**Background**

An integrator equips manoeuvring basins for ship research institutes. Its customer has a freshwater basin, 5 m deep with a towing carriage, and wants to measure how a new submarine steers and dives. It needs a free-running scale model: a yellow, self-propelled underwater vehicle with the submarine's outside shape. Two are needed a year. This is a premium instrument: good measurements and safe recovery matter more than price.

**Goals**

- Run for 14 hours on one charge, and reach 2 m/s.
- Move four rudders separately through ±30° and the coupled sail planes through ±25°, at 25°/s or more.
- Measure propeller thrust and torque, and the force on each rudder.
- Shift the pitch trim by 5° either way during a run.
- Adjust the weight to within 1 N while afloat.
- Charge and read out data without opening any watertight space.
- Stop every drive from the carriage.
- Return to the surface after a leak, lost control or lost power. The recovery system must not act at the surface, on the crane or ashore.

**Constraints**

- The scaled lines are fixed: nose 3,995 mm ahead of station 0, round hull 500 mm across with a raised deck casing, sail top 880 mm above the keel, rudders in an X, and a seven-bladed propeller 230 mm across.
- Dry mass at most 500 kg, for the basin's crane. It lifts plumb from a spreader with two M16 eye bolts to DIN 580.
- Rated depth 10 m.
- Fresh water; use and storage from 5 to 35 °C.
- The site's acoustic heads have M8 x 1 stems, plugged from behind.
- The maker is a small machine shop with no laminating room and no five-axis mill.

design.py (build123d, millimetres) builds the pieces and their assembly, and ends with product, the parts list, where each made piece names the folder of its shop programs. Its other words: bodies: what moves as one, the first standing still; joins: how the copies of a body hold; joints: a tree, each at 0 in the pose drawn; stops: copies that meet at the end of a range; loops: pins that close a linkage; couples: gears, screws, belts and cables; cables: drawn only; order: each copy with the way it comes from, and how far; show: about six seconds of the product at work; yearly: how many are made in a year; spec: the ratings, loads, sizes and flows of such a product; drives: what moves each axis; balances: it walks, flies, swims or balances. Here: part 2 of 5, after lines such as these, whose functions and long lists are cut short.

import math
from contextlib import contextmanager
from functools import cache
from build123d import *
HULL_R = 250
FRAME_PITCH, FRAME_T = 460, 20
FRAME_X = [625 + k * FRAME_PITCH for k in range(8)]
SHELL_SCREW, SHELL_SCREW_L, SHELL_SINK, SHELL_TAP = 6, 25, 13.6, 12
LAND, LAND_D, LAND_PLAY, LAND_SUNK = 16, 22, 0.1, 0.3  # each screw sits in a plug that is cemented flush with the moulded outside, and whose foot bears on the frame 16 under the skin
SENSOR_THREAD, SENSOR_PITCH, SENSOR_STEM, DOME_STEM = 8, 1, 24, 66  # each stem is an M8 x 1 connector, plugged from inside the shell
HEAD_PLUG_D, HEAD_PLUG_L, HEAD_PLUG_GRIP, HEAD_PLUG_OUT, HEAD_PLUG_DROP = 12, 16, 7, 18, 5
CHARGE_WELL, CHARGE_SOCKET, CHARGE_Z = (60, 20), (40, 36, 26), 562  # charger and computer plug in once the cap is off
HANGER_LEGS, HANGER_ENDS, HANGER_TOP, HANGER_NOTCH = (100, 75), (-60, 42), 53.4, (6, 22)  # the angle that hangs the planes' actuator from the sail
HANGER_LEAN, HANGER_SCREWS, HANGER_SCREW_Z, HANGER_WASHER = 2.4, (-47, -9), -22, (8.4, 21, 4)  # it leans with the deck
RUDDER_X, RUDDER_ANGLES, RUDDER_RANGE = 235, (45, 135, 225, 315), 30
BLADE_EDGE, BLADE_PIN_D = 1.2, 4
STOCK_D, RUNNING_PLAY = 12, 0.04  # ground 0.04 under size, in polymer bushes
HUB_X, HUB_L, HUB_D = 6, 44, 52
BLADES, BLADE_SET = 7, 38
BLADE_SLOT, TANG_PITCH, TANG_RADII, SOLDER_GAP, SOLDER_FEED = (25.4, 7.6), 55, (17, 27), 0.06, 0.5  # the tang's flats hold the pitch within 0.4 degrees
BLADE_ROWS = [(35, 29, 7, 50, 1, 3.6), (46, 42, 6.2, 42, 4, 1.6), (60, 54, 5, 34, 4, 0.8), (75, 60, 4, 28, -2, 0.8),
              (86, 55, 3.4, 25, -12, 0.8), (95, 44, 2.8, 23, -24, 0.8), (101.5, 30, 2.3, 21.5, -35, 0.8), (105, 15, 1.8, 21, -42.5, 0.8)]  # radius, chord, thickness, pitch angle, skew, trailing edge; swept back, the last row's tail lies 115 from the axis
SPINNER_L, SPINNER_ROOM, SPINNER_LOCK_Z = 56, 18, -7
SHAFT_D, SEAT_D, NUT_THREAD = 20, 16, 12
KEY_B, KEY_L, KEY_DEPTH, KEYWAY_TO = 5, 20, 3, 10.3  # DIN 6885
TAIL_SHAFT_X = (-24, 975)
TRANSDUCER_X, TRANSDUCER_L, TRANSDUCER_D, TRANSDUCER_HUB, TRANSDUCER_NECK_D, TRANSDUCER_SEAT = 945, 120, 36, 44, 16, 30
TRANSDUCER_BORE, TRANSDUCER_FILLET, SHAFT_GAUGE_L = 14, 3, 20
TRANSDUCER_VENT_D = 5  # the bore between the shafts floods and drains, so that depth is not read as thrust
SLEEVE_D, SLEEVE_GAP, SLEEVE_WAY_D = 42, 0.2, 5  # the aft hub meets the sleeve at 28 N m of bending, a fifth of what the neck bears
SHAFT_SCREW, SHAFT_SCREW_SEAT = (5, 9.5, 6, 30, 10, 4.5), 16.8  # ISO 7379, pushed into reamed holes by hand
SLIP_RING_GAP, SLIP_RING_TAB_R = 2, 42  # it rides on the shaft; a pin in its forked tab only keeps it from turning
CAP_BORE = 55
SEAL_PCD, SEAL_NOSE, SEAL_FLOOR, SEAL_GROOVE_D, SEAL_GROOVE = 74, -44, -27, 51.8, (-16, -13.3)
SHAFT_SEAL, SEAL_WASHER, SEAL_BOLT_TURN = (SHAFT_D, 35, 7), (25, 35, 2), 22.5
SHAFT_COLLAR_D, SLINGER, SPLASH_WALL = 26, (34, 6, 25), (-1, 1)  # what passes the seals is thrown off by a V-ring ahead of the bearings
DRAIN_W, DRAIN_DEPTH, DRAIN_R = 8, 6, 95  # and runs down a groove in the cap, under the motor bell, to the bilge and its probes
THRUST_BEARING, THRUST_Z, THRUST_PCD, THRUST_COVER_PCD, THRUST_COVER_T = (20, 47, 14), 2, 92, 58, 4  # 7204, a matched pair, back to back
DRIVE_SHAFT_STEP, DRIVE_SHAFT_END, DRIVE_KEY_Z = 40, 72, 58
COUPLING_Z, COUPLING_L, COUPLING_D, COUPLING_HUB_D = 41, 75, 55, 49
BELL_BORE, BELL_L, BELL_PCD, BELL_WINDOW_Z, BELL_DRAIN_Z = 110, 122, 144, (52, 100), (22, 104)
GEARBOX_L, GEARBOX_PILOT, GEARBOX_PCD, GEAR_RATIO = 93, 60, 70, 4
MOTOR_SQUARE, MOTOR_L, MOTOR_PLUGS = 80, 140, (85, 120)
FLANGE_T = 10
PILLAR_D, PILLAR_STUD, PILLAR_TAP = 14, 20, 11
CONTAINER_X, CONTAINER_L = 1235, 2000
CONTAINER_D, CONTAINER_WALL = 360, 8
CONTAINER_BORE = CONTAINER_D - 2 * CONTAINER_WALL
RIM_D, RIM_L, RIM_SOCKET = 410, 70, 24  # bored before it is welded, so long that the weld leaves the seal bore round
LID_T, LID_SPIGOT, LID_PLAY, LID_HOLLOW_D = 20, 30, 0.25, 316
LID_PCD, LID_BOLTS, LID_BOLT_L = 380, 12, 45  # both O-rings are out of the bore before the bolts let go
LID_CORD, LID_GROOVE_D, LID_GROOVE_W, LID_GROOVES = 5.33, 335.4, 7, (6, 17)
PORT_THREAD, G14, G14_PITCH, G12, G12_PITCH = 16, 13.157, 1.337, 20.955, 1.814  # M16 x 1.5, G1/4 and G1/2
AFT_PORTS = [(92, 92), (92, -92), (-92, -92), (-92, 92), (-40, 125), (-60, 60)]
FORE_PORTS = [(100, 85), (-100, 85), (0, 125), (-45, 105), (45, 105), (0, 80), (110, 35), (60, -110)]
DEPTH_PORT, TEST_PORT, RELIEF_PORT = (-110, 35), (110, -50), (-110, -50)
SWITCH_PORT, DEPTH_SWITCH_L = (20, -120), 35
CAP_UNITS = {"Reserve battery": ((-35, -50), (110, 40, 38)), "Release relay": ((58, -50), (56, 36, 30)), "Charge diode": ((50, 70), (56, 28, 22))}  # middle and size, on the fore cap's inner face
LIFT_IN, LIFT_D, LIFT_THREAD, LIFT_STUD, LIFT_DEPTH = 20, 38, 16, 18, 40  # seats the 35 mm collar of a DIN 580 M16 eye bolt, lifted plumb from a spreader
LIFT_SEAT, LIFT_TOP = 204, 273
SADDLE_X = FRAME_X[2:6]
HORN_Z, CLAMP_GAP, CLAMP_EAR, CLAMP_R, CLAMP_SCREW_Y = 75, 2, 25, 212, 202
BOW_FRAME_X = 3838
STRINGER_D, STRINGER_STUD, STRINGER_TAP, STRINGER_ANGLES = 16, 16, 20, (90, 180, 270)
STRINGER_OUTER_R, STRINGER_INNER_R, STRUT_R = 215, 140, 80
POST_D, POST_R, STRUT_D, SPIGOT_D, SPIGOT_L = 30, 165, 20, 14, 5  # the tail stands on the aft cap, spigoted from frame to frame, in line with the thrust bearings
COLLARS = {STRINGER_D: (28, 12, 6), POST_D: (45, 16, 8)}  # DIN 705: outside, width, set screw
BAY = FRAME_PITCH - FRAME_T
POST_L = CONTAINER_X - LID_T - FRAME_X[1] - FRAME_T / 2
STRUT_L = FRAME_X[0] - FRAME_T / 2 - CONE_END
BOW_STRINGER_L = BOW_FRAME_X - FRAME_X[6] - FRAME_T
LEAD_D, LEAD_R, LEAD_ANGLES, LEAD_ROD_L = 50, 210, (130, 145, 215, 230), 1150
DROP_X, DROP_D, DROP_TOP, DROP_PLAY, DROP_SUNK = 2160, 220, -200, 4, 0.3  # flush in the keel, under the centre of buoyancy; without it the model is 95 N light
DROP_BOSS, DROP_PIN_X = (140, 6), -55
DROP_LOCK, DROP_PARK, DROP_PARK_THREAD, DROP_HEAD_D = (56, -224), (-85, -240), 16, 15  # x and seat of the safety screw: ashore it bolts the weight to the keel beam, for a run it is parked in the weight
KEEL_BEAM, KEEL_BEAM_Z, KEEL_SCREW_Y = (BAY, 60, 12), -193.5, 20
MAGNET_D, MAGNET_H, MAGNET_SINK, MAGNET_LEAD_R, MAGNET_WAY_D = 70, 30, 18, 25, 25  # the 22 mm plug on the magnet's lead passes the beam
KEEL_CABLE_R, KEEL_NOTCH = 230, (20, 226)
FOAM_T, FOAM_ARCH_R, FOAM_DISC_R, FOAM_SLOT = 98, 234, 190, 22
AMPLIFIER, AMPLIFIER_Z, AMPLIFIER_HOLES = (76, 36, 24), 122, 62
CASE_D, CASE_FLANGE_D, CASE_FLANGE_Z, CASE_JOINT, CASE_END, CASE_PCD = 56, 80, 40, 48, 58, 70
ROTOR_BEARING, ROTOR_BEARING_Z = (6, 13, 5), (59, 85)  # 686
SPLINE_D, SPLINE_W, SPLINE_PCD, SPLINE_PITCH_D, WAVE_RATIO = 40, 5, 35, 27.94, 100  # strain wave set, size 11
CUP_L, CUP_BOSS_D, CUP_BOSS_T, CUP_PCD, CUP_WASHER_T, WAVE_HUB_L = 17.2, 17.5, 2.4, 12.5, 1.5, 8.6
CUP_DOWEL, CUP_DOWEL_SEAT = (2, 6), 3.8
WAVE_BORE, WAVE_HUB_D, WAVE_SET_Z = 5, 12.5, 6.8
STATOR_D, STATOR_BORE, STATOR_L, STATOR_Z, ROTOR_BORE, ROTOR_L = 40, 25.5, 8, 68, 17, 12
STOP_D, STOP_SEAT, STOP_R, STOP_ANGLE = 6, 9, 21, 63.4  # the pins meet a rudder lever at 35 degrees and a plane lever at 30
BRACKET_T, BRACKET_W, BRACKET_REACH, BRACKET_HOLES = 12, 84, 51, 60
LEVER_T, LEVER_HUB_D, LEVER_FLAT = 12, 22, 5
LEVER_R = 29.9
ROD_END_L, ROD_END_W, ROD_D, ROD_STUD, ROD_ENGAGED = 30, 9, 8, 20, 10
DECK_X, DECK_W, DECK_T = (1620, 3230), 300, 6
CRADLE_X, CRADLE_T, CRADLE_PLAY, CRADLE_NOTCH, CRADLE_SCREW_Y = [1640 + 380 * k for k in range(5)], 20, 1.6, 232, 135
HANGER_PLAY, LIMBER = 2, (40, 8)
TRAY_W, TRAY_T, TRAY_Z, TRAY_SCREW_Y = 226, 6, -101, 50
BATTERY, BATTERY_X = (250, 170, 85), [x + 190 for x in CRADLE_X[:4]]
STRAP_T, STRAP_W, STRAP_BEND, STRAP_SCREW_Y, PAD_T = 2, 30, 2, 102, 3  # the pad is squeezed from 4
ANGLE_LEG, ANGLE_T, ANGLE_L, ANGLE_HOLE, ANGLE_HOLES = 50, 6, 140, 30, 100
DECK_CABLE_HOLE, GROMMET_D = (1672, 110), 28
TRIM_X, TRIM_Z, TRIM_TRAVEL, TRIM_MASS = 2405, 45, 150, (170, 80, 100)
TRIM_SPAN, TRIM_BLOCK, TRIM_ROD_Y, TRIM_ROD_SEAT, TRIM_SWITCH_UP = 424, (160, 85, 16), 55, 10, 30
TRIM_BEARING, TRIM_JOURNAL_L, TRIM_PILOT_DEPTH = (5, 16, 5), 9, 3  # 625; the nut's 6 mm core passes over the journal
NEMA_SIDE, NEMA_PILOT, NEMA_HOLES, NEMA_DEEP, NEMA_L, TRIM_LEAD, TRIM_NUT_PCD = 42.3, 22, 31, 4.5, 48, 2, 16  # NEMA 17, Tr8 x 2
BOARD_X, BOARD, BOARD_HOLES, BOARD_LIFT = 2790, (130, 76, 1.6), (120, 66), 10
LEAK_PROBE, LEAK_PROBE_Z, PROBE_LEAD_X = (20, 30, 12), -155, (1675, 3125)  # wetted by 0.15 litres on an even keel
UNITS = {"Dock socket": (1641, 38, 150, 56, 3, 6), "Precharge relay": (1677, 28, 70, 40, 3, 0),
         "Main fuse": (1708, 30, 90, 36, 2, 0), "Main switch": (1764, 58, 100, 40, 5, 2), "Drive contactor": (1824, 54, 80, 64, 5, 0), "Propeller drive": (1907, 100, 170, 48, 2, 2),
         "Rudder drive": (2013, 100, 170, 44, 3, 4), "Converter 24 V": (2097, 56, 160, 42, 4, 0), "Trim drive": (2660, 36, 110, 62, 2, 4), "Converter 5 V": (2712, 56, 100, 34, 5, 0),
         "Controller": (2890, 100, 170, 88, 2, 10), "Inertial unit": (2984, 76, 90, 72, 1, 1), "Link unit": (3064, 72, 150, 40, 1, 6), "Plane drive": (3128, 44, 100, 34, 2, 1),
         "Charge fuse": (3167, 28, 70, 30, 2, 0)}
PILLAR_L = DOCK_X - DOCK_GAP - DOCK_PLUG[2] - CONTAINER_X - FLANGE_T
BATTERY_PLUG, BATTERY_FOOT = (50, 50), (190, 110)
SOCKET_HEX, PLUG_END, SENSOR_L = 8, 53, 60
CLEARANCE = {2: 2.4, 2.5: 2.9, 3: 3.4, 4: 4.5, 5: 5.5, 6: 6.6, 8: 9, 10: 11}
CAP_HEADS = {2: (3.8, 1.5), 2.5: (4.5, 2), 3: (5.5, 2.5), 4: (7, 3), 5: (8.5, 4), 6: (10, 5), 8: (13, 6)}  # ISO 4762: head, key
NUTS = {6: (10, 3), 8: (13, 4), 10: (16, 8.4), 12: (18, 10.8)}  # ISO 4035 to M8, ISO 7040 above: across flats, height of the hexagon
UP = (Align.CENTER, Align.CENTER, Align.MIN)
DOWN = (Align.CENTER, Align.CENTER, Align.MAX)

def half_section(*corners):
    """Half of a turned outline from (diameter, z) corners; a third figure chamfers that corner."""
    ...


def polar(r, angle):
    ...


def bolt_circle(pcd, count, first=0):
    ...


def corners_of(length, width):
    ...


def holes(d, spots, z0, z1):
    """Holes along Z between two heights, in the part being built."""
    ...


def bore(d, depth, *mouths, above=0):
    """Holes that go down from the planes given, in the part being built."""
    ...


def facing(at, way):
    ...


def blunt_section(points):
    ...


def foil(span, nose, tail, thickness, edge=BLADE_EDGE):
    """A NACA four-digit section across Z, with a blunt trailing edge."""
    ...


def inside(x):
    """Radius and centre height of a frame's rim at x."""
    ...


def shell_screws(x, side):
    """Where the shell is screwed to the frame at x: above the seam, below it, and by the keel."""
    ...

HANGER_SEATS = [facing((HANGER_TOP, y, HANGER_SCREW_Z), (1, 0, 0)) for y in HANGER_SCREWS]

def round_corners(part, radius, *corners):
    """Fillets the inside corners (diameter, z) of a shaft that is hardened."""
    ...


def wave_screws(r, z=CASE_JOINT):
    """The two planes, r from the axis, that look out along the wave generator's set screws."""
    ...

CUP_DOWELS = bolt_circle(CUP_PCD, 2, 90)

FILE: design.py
def make_cup_washer():
    with BuildPart() as part:
        Cylinder(CUP_BOSS_D / 2, CUP_WASHER_T, align=UP)
        holes(CLEARANCE[2], bolt_circle(CUP_PCD, 6), 0, CUP_WASHER_T)
    return part.part


def make_rotor_shaft():
    hub, seat, (front, rear) = CASE_JOINT + WAVE_HUB_L, STATOR_Z - 2, ROTOR_BEARING_Z
    with BuildPart() as part:
        revolve(half_section((0, CASE_JOINT), (WAVE_BORE - 0.01, CASE_JOINT, 0.3), (WAVE_BORE - 0.01, hub), (6, hub), (6, front + 5), (8, front + 5), (8, seat - 1), (19, seat - 1), (19, seat), (ROTOR_BORE - 0.03, seat),
                             (ROTOR_BORE - 0.03, seat + ROTOR_L, 0.5), (8, seat + ROTOR_L), (8, rear), (6, rear), (6, rear + 5, 0.4), (0, rear + 5)), Axis.Z)
    return part.part


def make_actuator_bracket():
    low = CASE_FLANGE_Z - BRACKET_T
    with BuildPart() as part:
        with BuildSketch(Plane.XY.offset(low)) as outline:
            with Locations((-BRACKET_REACH, 0)):
                Rectangle(BRACKET_REACH + BRACKET_W / 2, BRACKET_W, align=(Align.MIN, Align.CENTER))
            fillet(outline.vertices().group_by(Axis.X)[-1], 20)
        extrude(amount=BRACKET_T)
        holes(CASE_D, [(0, 0)], low, CASE_FLANGE_Z)
        chamfer(part.edges(Select.LAST).filter_by(GeomType.CIRCLE).sort_by(Axis.Z)[-1], 0.8)
        holes(4, bolt_circle(CASE_PCD, 4, 45), low, CASE_FLANGE_Z)
        bore(6, 13, *[facing((-BRACKET_REACH, side * BRACKET_HOLES / 2, low + BRACKET_T / 2), (-1, 0, 0)) for side in (-1, 1)])
    return part.part


def make_plane_bracket():
    """Screwed up through the deck into the sail, so that shell, sail, linkage and actuator lift off as one."""
    low, (aft, fore) = CASE_FLANGE_Z - BRACKET_T, HANGER_ENDS
    with BuildPart() as part:
        with BuildSketch(Plane.XZ.offset(-fore)):
            with Locations((HANGER_TOP, CASE_FLANGE_Z)):
                Rectangle(HANGER_TOP + CASE_FLANGE_D / 2, BRACKET_T, align=Align.MAX)
                Rectangle(BRACKET_T, HANGER_LEGS[1], align=Align.MAX)
        extrude(amount=fore - aft)
        with BuildSketch(Plane.YZ.offset(HANGER_TOP)):  # for the pushrod and the sail's cables
            with Locations(HANGER_NOTCH):
                RectangleRounded(*HANGER_LEGS, 8, align=(Align.MIN, Align.MAX))
        extrude(amount=-BRACKET_T, mode=Mode.SUBTRACT)
        holes(CASE_D, [(0, 0)], low, CASE_FLANGE_Z)
        chamfer(part.edges(Select.LAST).filter_by(GeomType.CIRCLE).sort_by(Axis.Z)[-1], 0.8)
        holes(4, bolt_circle(CASE_PCD, 4, 45 + HANGER_LEAN), low, CASE_FLANGE_Z)
        bore(CLEARANCE[8], BRACKET_T, *HANGER_SEATS)
    return part.part


# ======== Propeller and shaft line
def blade_seat(k, pitch):
    """The plane of the hub that blade k stands on: Z outward, X along a chord at that pitch angle."""
    return Plane(Rot(0, 0, 180 + 360 * k / BLADES) * Plane((0, 0, HUB_L / 2), x_dir=(0, math.cos(math.radians(pitch)), math.sin(math.radians(pitch))), z_dir=(1, 0, 0)).location)


def tang(span):
    """A round-ended section across Z that fills the hub's slot, but for a flat at its tail where the solder is fed in."""
    nose, radius = [size / 2 - SOLDER_GAP for size in BLADE_SLOT]
    points = []
    for k in range(-56, 57):
        x = nose - (2 * nose - SOLDER_FEED) * (k / 56) ** 2
        half = math.sqrt(max(radius**2 - max(abs(x) - nose + radius, 0) ** 2, 0))
        points.append(Vector(x, math.copysign(half, k), span))
    return blunt_section(points).rotate(Axis.Z, TANG_PITCH - BLADE_SET)


def make_propeller_blade():
    foot, root = TANG_RADII
    with BuildPart() as part:
        loft([tang(root), *[foil(radius, skew + chord / 2, skew - chord / 2, thickness, edge).rotate(Axis.Z, pitch - BLADE_SET) for radius, chord, thickness, pitch, skew, edge in BLADE_ROWS]])
        extrude(part.faces().sort_by(Axis.Z)[0], root - foot)
    return part.part


def keyway(z0, z1):
    """A hub's keyway, toward +X, in the part being built."""
    with Locations((0, 0, z0)):
        Box(KEYWAY_TO, KEY_B, z1 - z0, align=(Align.MIN, Align.CENTER, Align.MIN), mode=Mode.SUBTRACT)


def key_seat(z):
    return Plane((SEAT_D / 2 - KEY_DEPTH, 0, z), x_dir=(0, 0, 1), z_dir=(1, 0, 0))


def make_propeller_hub():
    with BuildPart() as part:
        revolve(half_section((SEAT_D, 0, 0.5), (HUB_D, 0, 0.3), (HUB_D, HUB_L, 0.3), (SEAT_D, HUB_L, 0.5)), Axis.Z)
        keyway(0, HUB_L)
        with BuildSketch(*[blade_seat(k, TANG_PITCH).offset(TANG_RADII[0]) for k in range(BLADES)]):
            SlotOverall(*BLADE_SLOT)
        extrude(amount=10, mode=Mode.SUBTRACT)
    return part.part


def make_propeller_cone():
    with BuildPart() as part:
        with BuildSketch(Plane.XZ):
            with BuildLine():
                Polyline((3, -SPINNER_L), (0, -SPINNER_L), (0, 0), (HUB_D / 2, 0), (HUB_D / 2, -10))
                RadiusArc((HUB_D / 2, -10), (3, -SPINNER_L), 60)
            make_face()
        revolve(axis=Axis.Z)
        holes(26, [(0, 0)], -SPINNER_ROOM, 0)
        holes(NUT_THREAD, [(0, 0)], TAIL_SHAFT_X[0] - HUB_X - 3, 0)
        bore(4, HUB_D / 2, facing((0, HUB_D / 2, SPINNER_LOCK_Z), (0, 1, 0)))  # a set screw locks it on a flat of the nut
    return part.part


def make_tail_shaft():
    (aft, fore), d, seat = TAIL_SHAFT_X, SHAFT_D, SEAT_D - 0.02
    with BuildPart() as part:
        revolve(half_section((0, aft), (NUT_THREAD, aft, 1.2), (NUT_THREAD, HUB_X - 2), (9.5, HUB_X - 2), (9.5, HUB_X + 1), (seat, HUB_X + 1, 0.5), (seat, HUB_X + HUB_L), (d, HUB_X + HUB_L, 0.5),
                             (d, fore, 2.5), (0, fore)), Axis.Z)
        with BuildSketch(key_seat(HUB_X + HUB_L / 2)):
            SlotOverall(KEY_L, KEY_B)
        extrude(amount=KEY_B, mode=Mode.SUBTRACT)
        bore(SHAFT_SCREW[2], d, facing((0, d / 2, fore - TRANSDUCER_SEAT / 2), (0, 1, 0)))
    return part.part


SHAFT_SCREW_SEATS = [facing((0, SHAFT_SCREW_SEAT, z), (0, 1, 0)) for z in (TRANSDUCER_SEAT / 2, TRANSDUCER_L - TRANSDUCER_SEAT / 2)]
SLEEVE_WAY = facing((SLEEVE_D / 2, 0, TRANSDUCER_L / 2), (1, 0, 0))  # for the gauges' lead, and to flood and drain
TRANSDUCER_VENT = facing((SLEEVE_D / 2, 0, (TRANSDUCER_SEAT + 1 + TRANSDUCER_HUB) / 2), (1, 0, 0))  # across the aft hub and the sleeve


def make_transducer():
    """Thrust and torque are read from strain gauges on its thin-walled neck."""
    d, free, length, hub = TRANSDUCER_D, TRANSDUCER_D - 2 * SLEEVE_GAP, TRANSDUCER_L, TRANSDUCER_HUB
    screw, _, shoulder, reach, head, _ = SHAFT_SCREW
    with BuildPart() as part:
        revolve(half_section((0, TRANSDUCER_SEAT + 1), (SHAFT_D + 0.02, TRANSDUCER_SEAT + 1), (SHAFT_D + 0.02, 0, 0.8), (free, 0, 0.5), (free, hub), (TRANSDUCER_NECK_D, hub), (TRANSDUCER_NECK_D, length - hub), (d, length - hub),
                             (d, length, 0.5), (SHAFT_D + 0.02, length, 0.8), (SHAFT_D + 0.02, length - TRANSDUCER_SEAT - 1), (0, length - TRANSDUCER_SEAT - 1)), Axis.Z)
        round_corners(part, TRANSDUCER_FILLET, (TRANSDUCER_NECK_D, hub), (TRANSDUCER_NECK_D, length - hub))
        Hole(TRANSDUCER_BORE / 2)
        bore(head + 1, 0, *SHAFT_SCREW_SEATS, above=2)
        bore(shoulder, reach, *SHAFT_SCREW_SEATS)
        bore(screw, d, *SHAFT_SCREW_SEATS)
        bore(TRANSDUCER_VENT_D, SLEEVE_D, TRANSDUCER_VENT)
    return part.part


def make_overload_sleeve():
    """Bonded on the transducer's forward hub and clear of the aft one, it carries nothing until the neck is bent too far."""
    d = TRANSDUCER_D + 0.04
    with BuildPart() as part:
        revolve(half_section((d, 0, 0.5), (SLEEVE_D, 0, 0.5), (SLEEVE_D, TRANSDUCER_L, 0.5), (d, TRANSDUCER_L, 0.5)), Axis.Z)
        bore(SHAFT_SCREW[4] + 2, SLEEVE_D, *SHAFT_SCREW_SEATS, above=5)
        bore(SLEEVE_WAY_D, SLEEVE_D, SLEEVE_WAY)
        bore(TRANSDUCER_VENT_D, SLEEVE_D, TRANSDUCER_VENT)
    return part.part


def make_drive_shaft():
    aft = TRANSDUCER_X + TRANSDUCER_L - TRANSDUCER_SEAT - CONTAINER_X
    with BuildPart() as part:
        revolve(half_section((0, aft), (SHAFT_D, aft, 1.5), (SHAFT_D, THRUST_Z - 8), (SHAFT_COLLAR_D, THRUST_Z - 8), (SHAFT_COLLAR_D, THRUST_Z), (SHAFT_D, THRUST_Z), (SHAFT_D, DRIVE_SHAFT_STEP, 0.8),
                             (SEAT_D - 0.02, DRIVE_SHAFT_STEP), (SEAT_D - 0.02, DRIVE_SHAFT_END, 0.8), (0, DRIVE_SHAFT_END)), Axis.Z)
        with BuildSketch(key_seat(DRIVE_KEY_Z)):
            SlotOverall(KEY_L, KEY_B)
        extrude(amount=KEY_B, mode=Mode.SUBTRACT)
        bore(SHAFT_SCREW[2], SHAFT_D, facing((0, SHAFT_D / 2, aft + TRANSDUCER_SEAT / 2), (0, 1, 0)))
    return part.part


SEAL_BOLTS = bolt_circle(SEAL_PCD, 4, SEAL_BOLT_TURN)
BELL_BOLTS, PILLARS = ([polar(BELL_PCD / 2, angle) for angle in angles] for angles in ((0, -135, 135), (-60, 60)))


def make_seal_housing():
    pilot, (low, high) = CAP_BORE - 0.05, SEAL_GROOVE
    with BuildPart() as part:
        revolve(half_section((SHAFT_SEAL[1], SEAL_NOSE, 0.8), (50, SEAL_NOSE, 1), (50, -LID_T - FLANGE_T), (90, -LID_T - FLANGE_T, 0.5), (90, -LID_T, 0.5), (pilot, -LID_T), (pilot, low), (SEAL_GROOVE_D, low),
                             (SEAL_GROOVE_D, high), (pilot, high), (pilot, -9, 1), (22, -9), (22, SEAL_FLOOR), (SHAFT_SEAL[1], SEAL_FLOOR)), Axis.Z)  # two seals 20 x 35 x 7
        holes(CLEARANCE[6], SEAL_BOLTS, -LID_T - FLANGE_T, -LID_T)
    return part.part


def make_thrust_housing():
    top, (wet, dry) = THRUST_Z + 2 * THRUST_BEARING[2] - 0.2, SPLASH_WALL
    with BuildPart() as part:
        revolve(half_section((41, -8), (CAP_BORE - 0.03, -8, 0.8), (CAP_BORE - 0.03, 0), (BELL_BORE - 0.05, 0, 0.5), (BELL_BORE - 0.05, FLANGE_T, 1), (70, FLANGE_T), (70, top, 0.5),
                             (THRUST_BEARING[1], top, 0.8), (THRUST_BEARING[1], THRUST_Z), (41, THRUST_Z), (41, dry), (SHAFT_COLLAR_D + 1.5, dry), (SHAFT_COLLAR_D + 1.5, wet), (41, wet)), Axis.Z)
        with BuildSketch(Plane.XY.offset(wet)):  # one notch of the pilot always lies over the cap's drain
            Rectangle(2 * CAP_BORE, DRAIN_W)
            Rectangle(DRAIN_W, 2 * CAP_BORE)
        extrude(amount=-8, mode=Mode.SUBTRACT)
        holes(CLEARANCE[6], bolt_circle(THRUST_PCD, 4, 45), 0, FLANGE_T)
        holes(4, bolt_circle(THRUST_COVER_PCD, 4), top - 9, top)
    return part.part


def make_thrust_cover():
    with BuildPart() as part:
        Cylinder(36, THRUST_COVER_T, align=UP)
        Hole(41 / 2)
        holes(CLEARANCE[4], bolt_circle(THRUST_COVER_PCD, 4), 0, THRUST_COVER_T)
    return part.part


def make_motor_bell():
    with BuildPart() as part:
        revolve(half_section((BELL_BORE, 0, 1), (160, 0, 0.5), (160, FLANGE_T, 0.5), (BELL_BORE + 14, FLANGE_T), (BELL_BORE + 14, BELL_L, 2), (GEARBOX_PILOT, BELL_L, 0.5),
                             (GEARBOX_PILOT, BELL_L - FLANGE_T), (BELL_BORE, BELL_L - FLANGE_T)), Axis.Z)
        holes(CLEARANCE[6], BELL_BOLTS + PILLARS, 0, FLANGE_T)
        holes(CLEARANCE[6], bolt_circle(GEARBOX_PCD, 4, 45), BELL_L - FLANGE_T, BELL_L)
        bore(20, 15, *[facing((0, BELL_BORE / 2 + 8, z), (0, 1, 0)) for z in BELL_WINDOW_Z])  # the key reaches the coupling's set screws
        bore(DRAIN_W, 15, *[facing((0, -BELL_BORE / 2 - 8, z), (0, -1, 0)) for z in BELL_DRAIN_Z])
    return part.part


def make_dock_pillar():
    with BuildPart() as part:
        revolve(half_section((0, -PILLAR_STUD), (6, -PILLAR_STUD, 0.7), (6, 0), (PILLAR_D, 0), (PILLAR_D, PILLAR_L, 0.5), (0, PILLAR_L)), Axis.Z)
        holes(4, [(0, 0)], PILLAR_L - PILLAR_TAP, PILLAR_L)
        bore(5, PILLAR_D, facing((PILLAR_D / 2, 0, PILLAR_L - 20), (1, 0, 0)))  # for a tommy bar
    return part.part


# ======== Container
def make_container_tube():
    with BuildPart() as part:
        with BuildSketch(Plane.XY.offset(RIM_L - RIM_SOCKET)):
            Circle(CONTAINER_D / 2)
            Circle(CONTAINER_BORE / 2, mode=Mode.SUBTRACT)
        extrude(amount=CONTAINER_L - 2 * (RIM_L - RIM_SOCKET))
    return part.part


def make_container_rim():
    socket = CONTAINER_D + 0.6
    with BuildPart() as part:
        revolve(half_section((CONTAINER_BORE, 0, 2), (RIM_D, 0), (RIM_D, RIM_L), (socket, RIM_L, 1), (socket, RIM_L - RIM_SOCKET), (CONTAINER_BORE, RIM_L - RIM_SOCKET)), Axis.Z)
        holes(8, bolt_circle(LID_PCD, LID_BOLTS, 15), 0, LID_BOLT_L - LID_T + 3)
        with Locations((0, LIFT_SEAT, 0)):  # flat for the lifting socket
            Box(RIM_D, RIM_D, 2 * LIFT_IN, align=(Align.CENTER, Align.MIN, Align.MIN), mode=Mode.SUBTRACT)
        bore(LIFT_THREAD, LIFT_STUD + 3, facing((0, LIFT_SEAT, LIFT_IN), (0, 1, 0)), above=1)
    return part.part


def end_cap(ports):
    with BuildPart() as part:
        revolve(half_section((0, -LID_T), (RIM_D, -LID_T), (RIM_D, 0), (CONTAINER_BORE - LID_PLAY, 0), (CONTAINER_BORE - LID_PLAY, LID_SPIGOT, 1), (LID_HOLLOW_D, LID_SPIGOT), (LID_HOLLOW_D, 0), (0, 0)), Axis.Z)
        for z in LID_GROOVES:
            revolve(half_section((LID_GROOVE_D, z), (RIM_D, z), (RIM_D, z + LID_GROOVE_W), (LID_GROOVE_D, z + LID_GROOVE_W)), Axis.Z, mode=Mode.SUBTRACT)
        holes(CLEARANCE[8], bolt_circle(LID_PCD, LID_BOLTS, 15), -LID_T, 0)
        holes(8, bolt_circle(LID_PCD, 2, 60), -LID_T, 0)  # for jacking it out
        holes(PORT_THREAD, ports, -LID_T, 0)
    return part.part


def make_aft_cap():
    with BuildPart() as part:
        add(end_cap(AFT_PORTS))
        revolve(half_section((0, -LID_T), (CAP_BORE + 2, -LID_T), (CAP_BORE, 1 - LID_T), (CAP_BORE, -0.5), (CAP_BORE + 1, 0), (0, 0)), Axis.Z, mode=Mode.SUBTRACT)
        holes(G14, [DEPTH_PORT], -LID_T, 0)
        holes(6, SEAL_BOLTS, -LID_T, 12 - LID_T)
        with BuildSketch():
            with Locations((0, -DRAIN_R / 2)):
                SlotCenterToCenter(DRAIN_R, DRAIN_W, rotation=90)
        extrude(amount=-DRAIN_DEPTH, mode=Mode.SUBTRACT)
        holes(10, stringer_spots(POST_R), -LID_T, STRINGER_STUD + 2 - LID_T)  # blind, under the spigot
        holes(6, bolt_circle(THRUST_PCD, 4, 45) + BELL_BOLTS + PILLARS, -12, 0)
    return part.part


def cap_unit_feet(name):
    return [(side * (CAP_UNITS[name][1][0] / 2 - 8), 0) for side in (-1, 1)]


CAP_UNIT_SCREWS = [(off - y, z) for name, ((y, z), _) in CAP_UNITS.items() for off, _ in cap_unit_feet(name)]


def make_fore_cap():
    turned = lambda spots: [(-y, z) for y, z in spots]  # it faces aft
    with BuildPart() as part:
        add(end_cap(turned(FORE_PORTS)))
        holes(G14, turned([DEPTH_PORT, TEST_PORT, SWITCH_PORT]), -LID_T, 0)
        holes(4, CAP_UNIT_SCREWS, -8, 0)
        holes(G12, turned([RELIEF_PORT]), -LID_T, 0)
        holes(6, [(side * ANGLE_HOLES / 2, ANGLE_HOLE) for side in (-1, 1)], -12, 0)
    return part.part


# ======== Frames
def across(x, y=0, z=0, turn=0):
    """A place on the hull's lines with Z forward and Y up, turned about Z."""
    return Plane((x, y, z), x_dir=(0, 1, 0), z_dir=(1, 0, 0)).location * Rot(0, 0, turn)


def rim_holes(x, middle):
    """Mouths of the shell screws' holes, in the coordinates of the frame whose middle lies there."""
    return [Plane(across(middle).inverse() * seat.offset(-LAND).location) for side in (-1, 1) for seat in shell_screws(x, side)]


def stringer_spots(r):
    return [polar(r, angle) for angle in STRINGER_ANGLES]


KEEL_SCREWS = [(side * KEEL_SCREW_Y, KEEL_BEAM_Z) for side in (-1, 1)]


def make_saddle():
    with BuildPart() as part:
        with BuildSketch():
            Circle(HULL_R - LAND)
            Circle(CONTAINER_D / 2, mode=Mode.SUBTRACT)
            Polygon((-CONTAINER_D / 2, 0), (CONTAINER_D / 2, 0), (CONTAINER_D / 2 + 4, HORN_Z), (HULL_R, HORN_Z), (HULL_R, HULL_R), (-HULL_R, HULL_R), (-HULL_R, HORN_Z), (-CONTAINER_D / 2 - 4, HORN_Z),
                    align=None, mode=Mode.SUBTRACT)
            with Locations((0, -KEEL_NOTCH[1])):  # for the magnet's cable
                RectangleRounded(KEEL_NOTCH[0], KEEL_NOTCH[0], 4, align=(Align.CENTER, Align.MAX), mode=Mode.SUBTRACT)
        extrude(amount=FRAME_T / 2, both=True)
        holes(CLEARANCE[6], KEEL_SCREWS, -FRAME_T, FRAME_T)
        holes(CLEARANCE[10], [polar(LEAD_R, angle) for angle in LEAD_ANGLES], -FRAME_T, FRAME_T)
        holes(10, stringer_spots(STRINGER_OUTER_R), -FRAME_T, FRAME_T)
        bore(8, 21, *[facing((side * CLAMP_SCREW_Y, HORN_Z, 0), (0, 1, 0)) for side in (-1, 1)])
        bore(SHELL_SCREW, SHELL_TAP, *rim_holes(SADDLE_X[1], SADDLE_X[1]), above=1)
    return part.part


MAGNET_Z = KEEL_BEAM_Z - KEEL_BEAM[2] / 2
BEAM_TOP = facing((DROP_X, 0, MAGNET_Z + KEEL_BEAM[2]), (0, 0, 1))
BEAM_ENDS = (SADDLE_X[1] + FRAME_T / 2, SADDLE_X[2] - FRAME_T / 2)


def make_keel_beam():
    with BuildPart() as part:
        with Locations((sum(BEAM_ENDS) / 2, 0, KEEL_BEAM_Z)):
            Box(*KEEL_BEAM)
        with Locations(BEAM_TOP):
            CounterSinkHole(CLEARANCE[8] / 2, MAGNET_SINK / 2, counter_sink_angle=90)
        holes(MAGNET_WAY_D, [(DROP_X + MAGNET_LEAD_R + MAGNET_WAY_D / 4, 0)], MAGNET_Z, 0)
        holes(BLADE_PIN_D, [(DROP_X + DROP_PIN_X, 0)], MAGNET_Z, 0)
        holes(8, [(DROP_X + DROP_LOCK[0], 0)], MAGNET_Z, 0)
        bore(6, 13, *[facing((x, *at), (way, 0, 0)) for x, way in zip(BEAM_ENDS, (-1, 1)) for at in KEEL_SCREWS])
    return part.part


def make_drop_weight():
    (boss, step), pocket, floor = DROP_BOSS, MAGNET_D + DROP_PLAY, MAGNET_Z - MAGNET_H
    with BuildPart() as part:
        revolve(half_section((0, -HULL_R), (DROP_D, -HULL_R), (DROP_D, DROP_TOP - step, 1), (boss, DROP_TOP - step), (boss, DROP_TOP), (pocket, DROP_TOP, 1), (pocket, floor), (0, floor)), Axis.Z)
        with BuildSketch(Plane.YZ):
            Circle(HULL_R - DROP_SUNK)
        extrude(amount=DROP_D, both=True, mode=Mode.INTERSECT)
        holes(BLADE_PIN_D + DROP_PLAY, [(DROP_PIN_X, 0)], DROP_TOP - 8, DROP_TOP)  # a pin in the keel beam clocks it loosely
        for (x, seat), end in ((DROP_LOCK, DROP_TOP), (DROP_PARK, DROP_TOP - step - DROP_PARK_THREAD)):
            holes(DROP_HEAD_D, [(x, 0)], -HULL_R, seat)
            holes(CLEARANCE[8], [(x, 0)], seat, end)
        holes(8, [(DROP_PARK[0], 0)], -HULL_R, DROP_TOP)
    return part.part


RUDDER_BRACKET_R = LEVER_R + LEVER_T + 1 + CASE_FLANGE_Z - BRACKET_T / 2
RUDDER_BRACKET_SPOTS = [tuple(Vector(side * BRACKET_HOLES / 2, RUDDER_BRACKET_R).rotate(Axis.Z, -angle))[:2] for angle in RUDDER_ANGLES for side in (-1, 1)]


def make_saddle_clamp():
    foot = HORN_Z + CLAMP_GAP
    with BuildPart() as part:
        with BuildSketch():
            Circle(CLAMP_R)
            with Locations((0, foot + CLAMP_EAR / 2)):
                Rectangle(2 * CLAMP_SCREW_Y + 22, CLAMP_EAR)
            Circle(CONTAINER_D / 2, mode=Mode.SUBTRACT)
            with Locations((0, foot)):
                Rectangle(2 * HULL_R, 2 * HULL_R, align=(Align.CENTER, Align.MAX), mode=Mode.SUBTRACT)
        extrude(amount=FRAME_T / 2, both=True)
        bore(CLEARANCE[8], CLAMP_EAR, *[facing((side * CLAMP_SCREW_Y, foot + CLAMP_EAR, 0), (0, 1, 0)) for side in (-1, 1)])
    return part.part


def frame_disc(x, middle):
    """A plate whose rim is bevelled to the shell and tapped for its screws."""
    with BuildPart() as part:
        for off in (-FRAME_T / 2, FRAME_T / 2):
            radius, centre = inside(middle + off)
            with BuildSketch(Plane((0, centre, off))):
                Circle(radius)
        loft()
        bore(SHELL_SCREW, SHELL_TAP, *rim_holes(x, middle), above=1)
    return part.part


def spigot_seats(spots, side):
    """Screw holes with a bored seat in that face of the frame being built."""
    holes(CLEARANCE[8], spots, -FRAME_T, FRAME_T)
    holes(SPIGOT_D, spots, side * FRAME_T, side * (FRAME_T / 2 - SPIGOT_L - 1))


def make_tail_frame():
    with BuildPart() as part:
        add(frame_disc(FRAME_X[0], FRAME_X[0]))
        holes(112, [(0, 0)], -FRAME_T, FRAME_T)
        holes(56, bolt_circle(244, 4, 45), -FRAME_T, FRAME_T)
        spigot_seats(bolt_circle(2 * STRUT_R, 4), -1)
        spigot_seats(stringer_spots(STRINGER_INNER_R), 1)
        holes(CLEARANCE[6], RUDDER_BRACKET_SPOTS, -FRAME_T, FRAME_T)
        holes(4, [(side * AMPLIFIER_HOLES / 2, AMPLIFIER_Z) for side in (-1, 1)], -FRAME_T / 2, 1)
    return part.part


def spoked_frame(x):
    with BuildPart() as part:
        add(frame_disc(x, x))
        with BuildSketch() as windows:
            Circle(196)
            Circle(50, mode=Mode.SUBTRACT)
            Rectangle(36, 2 * HULL_R, mode=Mode.SUBTRACT)
            Rectangle(2 * HULL_R, 36, mode=Mode.SUBTRACT)
            fillet(windows.vertices(), 12)
        extrude(amount=FRAME_T, both=True, mode=Mode.SUBTRACT)
        holes(SLEEVE_D + 12, [(0, 0)], -FRAME_T, FRAME_T)
        holes(10, stringer_spots(STRINGER_INNER_R), -FRAME_T, FRAME_T)
    return part.part


def make_aft_frame():
    with BuildPart() as part:
        add(spoked_frame(FRAME_X[1]))
        spigot_seats(stringer_spots(POST_R), 1)
        holes(STOP_D, [(0, SLIP_RING_TAB_R)], FRAME_T / 2 - STOP_SEAT, FRAME_T)
    return part.part


def make_fore_frame():
    with BuildPart() as part:
        add(spoked_frame(FRAME_X[6]))
        holes(CLEARANCE[8], stringer_spots(STRINGER_OUTER_R), -FRAME_T, FRAME_T)
    return part.part


def make_bow_frame():
    with BuildPart() as part:
        add(frame_disc(FRAME_X[7], BOW_FRAME_X))
        split(bisect_by=Plane.XZ.offset(-HORN_Z))
        with BuildSketch():
            with Locations((0, -35)):
                RectangleRounded(220, 150, 60)
        extrude(amount=FRAME_T, both=True, mode=Mode.SUBTRACT)
        holes(CLEARANCE[8], stringer_spots(STRINGER_INNER_R), -FRAME_T, FRAME_T)
    return part.part

def stringer(length, d=STRINGER_D, spigot=False):
    fit = SPIGOT_D - 0.04
    end = [(fit, length), (fit, length + SPIGOT_L, 0.8), (0, length + SPIGOT_L)] if spigot else [(0, length)]
    with BuildPart() as part:
        revolve(half_section((0, -STRINGER_STUD), (10, -STRINGER_STUD, 1), (10, -3), (7.8, -3), (7.8, 0), (d, 0), (d, length, 0.5), *end), Axis.Z)
        holes(8, [(0, 0)], length - STRINGER_TAP, length + SPIGOT_L)
        bore(5, d, facing((d / 2, 0, length - 40), (1, 0, 0)))  # for a tommy bar
    return part.part


def make_stringer():
    return stringer(BAY)


def make_bow_stringer():
    return stringer(BOW_STRINGER_L)


def make_tail_strut():
    return stringer(STRUT_L, STRUT_D, spigot=True)


def make_tail_stringer():
    return stringer(BAY, POST_D, spigot=True)


def make_tail_post():
    return stringer(POST_L, POST_D, spigot=True)


def make_foam_arch():
    with BuildPart() as part:
        with BuildSketch():
            Circle(FOAM_ARCH_R)
            Circle(CONTAINER_D / 2 + 0.1, mode=Mode.SUBTRACT)
            with Locations((0, 12)):
                Rectangle(2 * HULL_R, 2 * HULL_R, align=(Align.CENTER, Align.MAX), mode=Mode.SUBTRACT)
            with Locations((0, FOAM_ARCH_R)):
                SlotOverall(64, 30, rotation=90, mode=Mode.SUBTRACT)
        extrude(amount=FOAM_T)
    return part.part


def foam_blank():
    with BuildPart() as part:
        Cylinder(FOAM_DISC_R, FOAM_T, align=UP)
        holes(70, [(0, 0)], 0, FOAM_T)
        holes(44, bolt_circle(2 * FOAM_DISC_R - 16, 4, 45), 0, FOAM_T)
    return part.part


def make_foam_disc():
    with BuildPart() as part:
        add(foam_blank())
        holes(STRINGER_D + 1, stringer_spots(STRINGER_INNER_R), 0, FOAM_T)
    return part.part


def make_tail_foam():
    with BuildPart() as part:
        add(foam_blank())
        with BuildSketch():  # each slot takes a stringer and the head of a post's screw
            for angle in STRINGER_ANGLES:
                with Locations(polar((STRINGER_INNER_R + POST_R) / 2, angle)):
                    SlotCenterToCenter(POST_R - STRINGER_INNER_R, POST_D + 1, rotation=90 - angle)
            Rectangle(FOAM_SLOT, HULL_R, align=(Align.CENTER, Align.MIN))  # eye and key reach the tail shaft's screw
        extrude(amount=FOAM_T, mode=Mode.SUBTRACT)
    return part.part


# ======== Rack
def unit_screws(name):
    x, length, width = UNITS[name][:3]
    return [(x + side * (length / 2 - 8), side * (width / 2 - 10)) for side in (-1, 1)]


DECK_SCREWS = [(x, side * CRADLE_SCREW_Y) for x in CRADLE_X for side in (-1, 1)]
TRAY_SCREWS = [(x, side * TRAY_SCREW_Y) for x in CRADLE_X for side in (-1, 1)]
STRAP_SCREWS = [(x, side * STRAP_SCREW_Y) for x in BATTERY_X for side in (-1, 1)]
UNIT_SCREWS = [spot for name in UNITS for spot in unit_screws(name)]
BOARD_SCREWS = [(BOARD_X + x, y) for y, x in corners_of(*BOARD_HOLES)]
TRIM_SCREWS = [(TRIM_X + x, y) for x, y in corners_of(TRIM_SPAN + TRIM_BLOCK[2], 2 * TRIM_ROD_Y)]
ANGLE_SCREWS = [(CONTAINER_X + CONTAINER_L - ANGLE_HOLE, side * ANGLE_HOLES / 4) for side in (-1, 1)]
GROMMETS = [DECK_CABLE_HOLE, *[(x, -DECK_CABLE_HOLE[1]) for x in PROBE_LEAD_X]]


def make_rack_deck():
    with BuildPart() as part:
        with BuildSketch():
            with Locations((sum(DECK_X) / 2, 0)):
                RectangleRounded(DECK_X[1] - DECK_X[0], DECK_W, 8)
        extrude(amount=-DECK_T)
        holes(CLEARANCE[6], DECK_SCREWS + TRIM_SCREWS, -DECK_T, 0)
        holes(GROMMET_D, GROMMETS, -DECK_T, 0)
        holes(4, UNIT_SCREWS, -DECK_T, 0)
        holes(3, BOARD_SCREWS, -DECK_T, 0)
        holes(6, ANGLE_SCREWS, -DECK_T, 0)
    return part.part


def cradle(play, sunk):
    with BuildPart() as part:
        with BuildSketch():
            with Locations((0, -sunk)):
                Circle(CONTAINER_BORE / 2 - play)
            with Locations((0, -CONTAINER_BORE / 2)):  # bilge water runs through to the probes
                RectangleRounded(LIMBER[0], 2 * LIMBER[1], 3, mode=Mode.SUBTRACT)
            with Locations((0, -DECK_T)):
                Rectangle(CONTAINER_D, CONTAINER_D, align=(Align.CENTER, Align.MIN), mode=Mode.SUBTRACT)
            RectangleRounded(CRADLE_NOTCH, 2 * (TRAY_T - TRAY_Z), 2, mode=Mode.SUBTRACT)
        extrude(amount=CRADLE_T / 2, both=True)
        holes(4, [(0, LEAK_PROBE_Z)], -CRADLE_T, CRADLE_T)
        bore(6, 16, *[facing((side * y, z, 0), (0, 1, 0)) for side in (-1, 1) for y, z in ((CRADLE_SCREW_Y, -DECK_T), (TRAY_SCREW_Y, TRAY_Z - TRAY_T))])
    return part.part


def make_rack_cradle():
    return cradle(CRADLE_PLAY, CRADLE_PLAY - 0.1)


def make_rack_hanger():
    """Next to the fore cap, which carries this end of the rack, it hangs clear of the tube."""
    return cradle(HANGER_PLAY, 0)


def make_battery_tray():
    with BuildPart() as part:
        with BuildSketch():
            with Locations((CRADLE_X[2], 0)):
                RectangleRounded(CRADLE_X[-1] - CRADLE_X[0] + 30, TRAY_W, 8)
            with Locations(*[(x, 0) for x in BATTERY_X]):
                RectangleRounded(*BATTERY_FOOT, 20, mode=Mode.SUBTRACT)
        extrude(amount=-TRAY_T)
        holes(CLEARANCE[6], TRAY_SCREWS, -TRAY_T, 0)
        holes(4, STRAP_SCREWS, -TRAY_T, 0)
    return part.part


def make_battery_strap():
    y, low, top = (BATTERY[1] + STRAP_T) / 2 + 0.5, STRAP_T / 2, BATTERY[2] + PAD_T + STRAP_T / 2
    with BuildPart() as part:
        with BuildSketch(Plane.YZ):
            with BuildLine():
                FilletPolyline((-TRAY_W / 2, low), (-y, low), (-y, top), (y, top), (y, low), (TRAY_W / 2, low), radius=STRAP_BEND + STRAP_T / 2)
            trace(line_width=STRAP_T)
        extrude(amount=STRAP_W / 2, both=True)
        holes(CLEARANCE[5], [(0, side * STRAP_SCREW_Y) for side in (-1, 1)], 0, STRAP_T)
    return part.part


def make_rack_angle():
    with BuildPart() as part:
        with BuildSketch():
            Polygon((0, 0), (ANGLE_LEG, 0), (ANGLE_LEG, ANGLE_T), (ANGLE_T, ANGLE_T), (ANGLE_T, ANGLE_LEG), (0, ANGLE_LEG), align=None)
        extrude(amount=ANGLE_L / 2, both=True)
        bore(CLEARANCE[6], ANGLE_T, *[mouth for side in (-1, 1) for mouth in (facing((ANGLE_HOLE, 0, side * ANGLE_HOLES / 4), (0, -1, 0)), facing((0, ANGLE_HOLE, side * ANGLE_HOLES / 2), (-1, 0, 0)))])
    return part.part


def make_trim_block():
    width, height, thickness = TRIM_BLOCK
    with BuildPart() as part:
        with Locations((0, -TRIM_Z, 0)):
            Box(width, height, thickness, align=(Align.CENTER, Align.MIN, Align.MAX))
        holes(TRIM_BEARING[1] - 2.5, [(0, 0)], -thickness, 0)
        holes(NEMA_PILOT + 0.02, [(0, 0)], -thickness, TRIM_PILOT_DEPTH - thickness)  # the motor's pilot in one block
        holes(TRIM_BEARING[1] + 0.02, [(0, 0)], -thickness, TRIM_PILOT_DEPTH + TRIM_BEARING[2] - thickness)  # a 625 bearing in the other
        holes(CLEARANCE[3], corners_of(NEMA_HOLES, NEMA_HOLES), -thickness, 0)
        holes(12.02, [(side * TRIM_ROD_Y, 0) for side in (-1, 1)], -TRIM_ROD_SEAT, 0)
        holes(8, [(0, TRIM_SWITCH_UP)], -thickness, 0)  # M8 x 1
        bore(6, 16, *[facing((side * TRIM_ROD_Y, -TRIM_Z, -thickness / 2), (0, -1, 0)) for side in (-1, 1)])
    return part.part


def make_trim_mass():
    half = TRIM_MASS[2] / 2
    with BuildPart() as part:
        Box(*TRIM_MASS)
        holes(14, [(side * TRIM_ROD_Y, 0) for side in (-1, 1)], -half, half)
        holes(10.5, [(0, 0)], -half, half)
        holes(3, bolt_circle(TRIM_NUT_PCD, 4), -half, 8 - half)
    return part.part


def make_safety_board():
    with BuildPart() as part:
        Box(*BOARD, align=UP)
        holes(3.2, corners_of(*BOARD_HOLES), 0, BOARD[2])
    return part.part


# ======== Bought parts
def turned(*corners):
    with BuildPart() as part:
        revolve(half_section(*corners), Axis.Z)
    return part.part


def ring(bore_d, d, length, z=0):
    return turned((bore_d, z), (d, z), (d, z + length), (bore_d, z + length))


def hexagon(flats, z0, z1, mode=Mode.ADD):
    extrude(Face(Wire.make_polygon([(*polar(flats / 3**0.5, 30 + 60 * k), z0) for k in range(6)])), z1 - z0, dir=(0, 0, 1), mode=mode)


def make_cap_screw(d, length):
    head, key = CAP_HEADS[d]
    with BuildPart() as part:
        add(turned((0, -length), (d, -length, d / 10), (d, 0), (head, 0), (head, d, d / 12), (0, d)))
        hexagon(key, 0.45 * d, d, Mode.SUBTRACT)
    return part.part


def make_sunk_screw(d, length):
    with BuildPart() as part:
        add(turned((0, -length), (d, -length, d / 10), (d, -0.62 * d), (2.24 * d, 0), (0, 0)))
        hexagon(d / 2 + 1, -0.43 * d, 0, Mode.SUBTRACT)
    return part.part


def make_pivot_screw():
    with BuildPart() as part:
        with BuildSketch(Plane.XZ):
            with BuildLine():
                Polyline((2.5, 3.3), (0, 3.3), (0, -20), (2.4, -20), (3, -19.4), (3, 0), (5.25, 0), (5.25, 0.6))
                RadiusArc((2.5, 3.3), (5.25, 0.6), 5.6)
            make_face()
        revolve(axis=Axis.Z)
        hexagon(4, 1.2, 3.3, Mode.SUBTRACT)
    return part.part


def make_shoulder_screw(d, thread_l, shoulder, length, head, height):
    with BuildPart() as part:
        add(turned((0, -length - thread_l), (d, -length - thread_l, d / 10), (d, -length), (shoulder - 0.02, -length), (shoulder - 0.02, 0), (head, 0), (head, height, 0.5), (0, height)))
        hexagon(shoulder / 2, height - 2.6, height, Mode.SUBTRACT)
    return part.part


def make_set_screw(d, length):
    with BuildPart() as part:
        add(turned((0, -length), (d, -length, d / 10), (d, 0), (0, 0)))
        hexagon(d / 2, -0.4 * d, 0, Mode.SUBTRACT)
    return part.part


def make_nut(d):
    with BuildPart() as part:
        hexagon(NUTS[d][0], 0, NUTS[d][1])
        Hole(d / 2)
    return part.part


def make_threaded_insert(bore_d, d, length):
    return turned((bore_d, -length), (d, -length, d / 10), (d, 0), (bore_d, 0))


def make_lock_nut(d):
    flats, height = NUTS[d]
    with BuildPart() as part:
        add(make_nut(d))
        add(turned((d, height), (0.94 * flats, height), (0.94 * flats, height + 0.3 * d, d / 10), (d, height + 0.3 * d)))
    return part.part


def make_pin(d, length):
    return turned((0, 0), (d, 0, d / 10), (d, length, d / 10), (0, length))


def make_spring_pin(d, length):
    """As it sits in its hole; free, it is a tenth larger."""
    with BuildPart() as part:
        add(turned((0.6 * d, 0), (0.8 * d, 0), (d, 0.19 * d), (d, length - 0.19 * d), (0.8 * d, length), (0.6 * d, length)))
        Box(0.12 * d, d, length, align=(Align.CENTER, Align.MAX, Align.MIN), mode=Mode.SUBTRACT)
    return part.part


def make_key():
    with BuildPart() as part:
        with BuildSketch():
            SlotOverall(KEY_L, KEY_B)
        extrude(amount=KEY_B)
    return part.part


def make_inner_ring(bore_d, d, width):
    return ring(bore_d, bore_d + 0.32 * (d - bore_d), width)


def make_outer_ring(bore_d, d, width):
    race = bore_d + 0.32 * (d - bore_d) + 0.6
    return turned((race, 0), (d, 0, 0.3), (d, width, 0.3), (race, width))


def make_bush(bore_d, d, length, flange_d, flange_t, play=RUNNING_PLAY):
    bore_d += play  # sold over size, and drawn as pressed in
    return turned((bore_d, flange_t - length), (d, flange_t - length, 0.5), (d, 0), (flange_d, 0), (flange_d, flange_t), (bore_d, flange_t, 0.3))


def make_lip_seal(bore_d, d, width):
    """The pressure type, with a short lip that its case backs. Its open side faces the water, at z = 0."""
    outline = [(1, 0), (1, 1), (0.12, 1), (0.12, 0.68), (0, 0.48), (0.22, 0.3), (0.48, 0.34), (0.48, 0.68), (0.75, 0.68), (0.75, 0)]
    return turned(*[(bore_d + out * (d - bore_d), along * width) for out, along in outline])


def make_slinger():
    """Its lip runs on the face at z = 0."""
    d, width, grip = SLINGER
    return turned((grip, -width), (d, -width), (d, -2.8), (SHAFT_COLLAR_D + 2.4, -2.4), (d, -0.6), (d, 0), (d - 1.2, 0), (grip, -1.6))


def make_o_ring(bore_d, cord):
    with BuildPart() as part:
        Torus((bore_d + cord) / 2, cord / 2)
    return part.part


def make_grommet():
    lip = GROMMET_D + 5
    return turned((22, 2, 0.8), (lip, 2, 1), (lip, 0), (GROMMET_D, 0), (GROMMET_D, -DECK_T), (lip - 2, -DECK_T), (lip - 2, -DECK_T - 2, 1.5), (22, -DECK_T - 2, 0.8))


def make_circlip():
    with BuildPart() as part:
        with BuildSketch():
            Circle(15.7)
            with Locations((0, -0.6)):
                Circle(13.3, mode=Mode.SUBTRACT)
            Rectangle(9, 20, align=(Align.CENTER, Align.MAX), mode=Mode.SUBTRACT)
            with Locations(polar(13.2, 157), polar(13.2, -157)):
                Circle(2.3)
                Circle(1, mode=Mode.SUBTRACT)
        extrude(amount=1.2)
    return part.part


def make_circular_spline():
    with BuildPart() as part:
        add(ring(SPLINE_PITCH_D + 0.06, SPLINE_D, SPLINE_W))
        holes(CLEARANCE[2.5], bolt_circle(SPLINE_PCD, 6), 0, SPLINE_W)
    return part.part


def make_flexspline():
    d, low = SPLINE_PITCH_D - 0.2, -CUP_L
    with BuildPart() as part:
        add(turned((7, low), (CUP_BOSS_D, low), (CUP_BOSS_D, low + 0.2), (d, low + 0.2, 1.2), (d, SPLINE_W), (d - 1, SPLINE_W), (d - 1, low + 0.6, 1), (CUP_BOSS_D, low + 0.6),
                   (CUP_BOSS_D, low + CUP_BOSS_T), (7, low + CUP_BOSS_T)))
        holes(CLEARANCE[2], bolt_circle(CUP_PCD, 6), low, 0)
        holes(CUP_DOWEL[0] + 0.01, CUP_DOWELS, low, 0)
    return part.part


def make_wave_generator():
    with BuildPart() as part:
        add(turned((WAVE_BORE, 0), (26.6, 0), (26.6, SPLINE_W - 0.3), (WAVE_HUB_D, SPLINE_W - 0.3), (WAVE_HUB_D, WAVE_HUB_L), (WAVE_BORE, WAVE_HUB_L)))
        bore(2, 4.5, *wave_screws(WAVE_HUB_D / 2, 0), above=1)
    return part.part


def make_motor_stator():
    return turned((STATOR_BORE, 0), (28, 0), (28, -3.6, 1), (37, -3.6, 1), (37, 0), (STATOR_D, 0), (STATOR_D, STATOR_L), (37, STATOR_L), (37, STATOR_L + 3.6, 1), (28, STATOR_L + 3.6, 1),
                  (28, STATOR_L), (STATOR_BORE, STATOR_L))


def make_rod_end():
    with BuildPart() as part:
        Cylinder(9, 6.75, rotation=(90, 0, 0))
        add(turned((0, -ROD_END_L), (10, -ROD_END_L), (10, -14), (6.4, -10), (6.4, -7), (0, -7)))
        hexagon(11, -ROD_END_L, 5 - ROD_END_L)
        holes(6, [(0, 0)], -ROD_END_L, 12 - ROD_END_L)
        Sphere(6.38, rotation=(90, 0, 0), mode=Mode.SUBTRACT)
    return part.part


def make_rod_end_ball():
    with BuildPart() as part:
        Sphere(6.35, rotation=(90, 0, 0))
        Box(14, ROD_END_W, 14, mode=Mode.INTERSECT)
        Cylinder(3, ROD_END_W, rotation=(90, 0, 0), mode=Mode.SUBTRACT)
    return part.part


def make_test_plug():
    with BuildPart() as part:
        add(turned((0, -12), (G14, -12, 1), (G14, 0), (18, 0), (18, 3, 0.5), (0, 3)))
        hexagon(6, -4, 3, Mode.SUBTRACT)
    return part.part


def make_relief_valve():
    """A sprung poppet that opens outward; the knob lifts it by hand before a cap is taken off."""
    with BuildPart() as part:
        add(make_fitting(G12, 14, 27, 8, 26, 30))
        add(turned((0, 30), (5, 30), (5, 36), (14, 36, 1), (14, 40, 1), (0, 40)))
        holes(13, [(0, 0)], -14, 6)
        bore(7, 5, *[facing((x, y, 16), (x, y, 0)) for x, y in bolt_circle(26, 4, 45)])
    return part.part


def make_drop_magnet():
    with BuildPart() as part:
        add(turned((0, 0), (MAGNET_D, 0), (MAGNET_D, -MAGNET_H, 1), (0, -MAGNET_H)))
        holes(8, [(0, 0)], -16, 0)
    return part.part


def make_block(length, width, height, corner=3):
    with BuildPart() as part:
        with BuildSketch():
            RectangleRounded(length, width, corner)
        extrude(amount=height)
    return part.part


def make_fitting(thread, stem, flats, collar, d, length, bore_d=0):
    """A gland, socket, sensor or standoff: threaded stem, hexagon, round body."""
    # the seal that glands, sockets and sensors carry under the hexagon is left out
    with BuildPart() as part:
        add(turned((0, -stem), (thread, -stem, thread / 15), (thread, 0), (d, 0), (d, length, d / 15), (0, length)))
        hexagon(flats, 0, collar)
        if bore_d:
            holes(bore_d, [(0, 0)], -stem if bore_d < thread else 2, length)
    return part.part


def make_charging_socket():
    with BuildPart() as part:
        add(make_block(*CHARGE_SOCKET))
        add(ring(0, 22, 12, CHARGE_SOCKET[2]))
    return part.part


def make_cable_plug():
    return turned((14, SOCKET_HEX), (22, SOCKET_HEX, 1), (22, 28, 1), (17, 28), (17, 40), (9, PLUG_END), (0, PLUG_END), (0, 21), (14, 21))


def make_acoustic_head(d, height, rounding, stem=SENSOR_STEM):
    with BuildPart() as part:
        Cylinder(d / 2, height, align=UP)
        fillet(part.edges().sort_by(Axis.Z)[-1], rounding)
        Cylinder(SENSOR_THREAD / 2, stem, align=DOWN)
    return part.part


def make_head_plug():
    """Its origin is the end of the stem that it is screwed onto; the cable leaves along X."""
    with BuildPart() as part:
        add(ring(0, HEAD_PLUG_D, HEAD_PLUG_L, HEAD_PLUG_GRIP - HEAD_PLUG_L))
        with Locations(facing((0, 0, -HEAD_PLUG_DROP), (1, 0, 0))):
            Cylinder(3.5, HEAD_PLUG_OUT, align=UP)
        holes(SENSOR_THREAD, [(0, 0)], 0, HEAD_PLUG_GRIP)
    return part.part


def make_gauge_patch(d, length):
    with BuildPart() as part:
        revolve(half_section((d + 0.04, 0), (d + 2, 0), (d + 2, length), (d + 0.04, length)), Axis.Z, 160)
    return part.part


def make_shaft_nut():
    with BuildPart() as part:
        add(turned((SHAFT_D, 0), (26, 0), (32, 1.5), (32, 6), (SHAFT_D, 6)))
        with PolarLocations(16, 4):
            Box(4, 4, 12, mode=Mode.SUBTRACT)
    return part.part


def collar_screw(d, r):
    return facing((0, r, COLLARS[d][1] / 2), (0, 1, 0))


def make_collar(d):
    outside, width, screw = COLLARS[d]
    with BuildPart() as part:
        add(ring(d + 0.02, outside, width))
        bore(screw, outside / 2, collar_screw(d, outside / 2), above=1)
    return part.part


def make_coupling():
    """Its ball detent lets go if the propeller is fouled."""
    hub, folds = COUPLING_HUB_D, [(48 - 8 * (k % 2), 36 + 2 * k) for k in range(9)]
    with BuildPart() as part:
        add(turned((SEAT_D, 0), (hub, 0, 1), (hub, 18), (COUPLING_D, 18, 1), (COUPLING_D, 36, 1), *folds, (hub, 52), (hub, COUPLING_L, 1), (SHAFT_D, COUPLING_L), (SHAFT_D, 44), (32, 44), (32, 30), (SEAT_D, 30)))
        keyway(0, 30)
        with Locations((SHAFT_D / 2, 0, 44)):
            Box(5.6, 6, COUPLING_L, align=UP, mode=Mode.SUBTRACT)
        bore(6, 20, *[facing((0, hub / 2, z - COUPLING_Z), (0, 1, 0)) for z in BELL_WINDOW_Z], above=1)
    return part.part


def make_gearbox_housing():
    with BuildPart() as part:
        add(turned((0, -3), (GEARBOX_PILOT, -3), (GEARBOX_PILOT, 0), (MOTOR_SQUARE, 0), (MOTOR_SQUARE, 62, 1), (0, 62)))
        with BuildSketch(Plane.XY.offset(62)):
            RectangleRounded(MOTOR_SQUARE, MOTOR_SQUARE, 8)
        extrude(amount=GEARBOX_L - 62)
        add(turned((0, -3), (25.06, -3), (25.06, 24), (64, 24), (64, 58), (20, 58), (20, GEARBOX_L), (0, GEARBOX_L)), mode=Mode.SUBTRACT)
        holes(6, bolt_circle(GEARBOX_PCD, 4, 45), 0, 12)
    return part.part


def make_gearbox_output():
    with BuildPart() as part:
        add(turned((0, -40), (SHAFT_D, -40, 1), (SHAFT_D, -4), (25, -4), (25, 24.1), (60, 24.1), (60, 57.9), (19.4, 57.9), (19.4, 36), (0, 36)))
        with Locations((SHAFT_D / 2, 0, -36)):
            Box(5, 6, 28, align=UP)
    return part.part
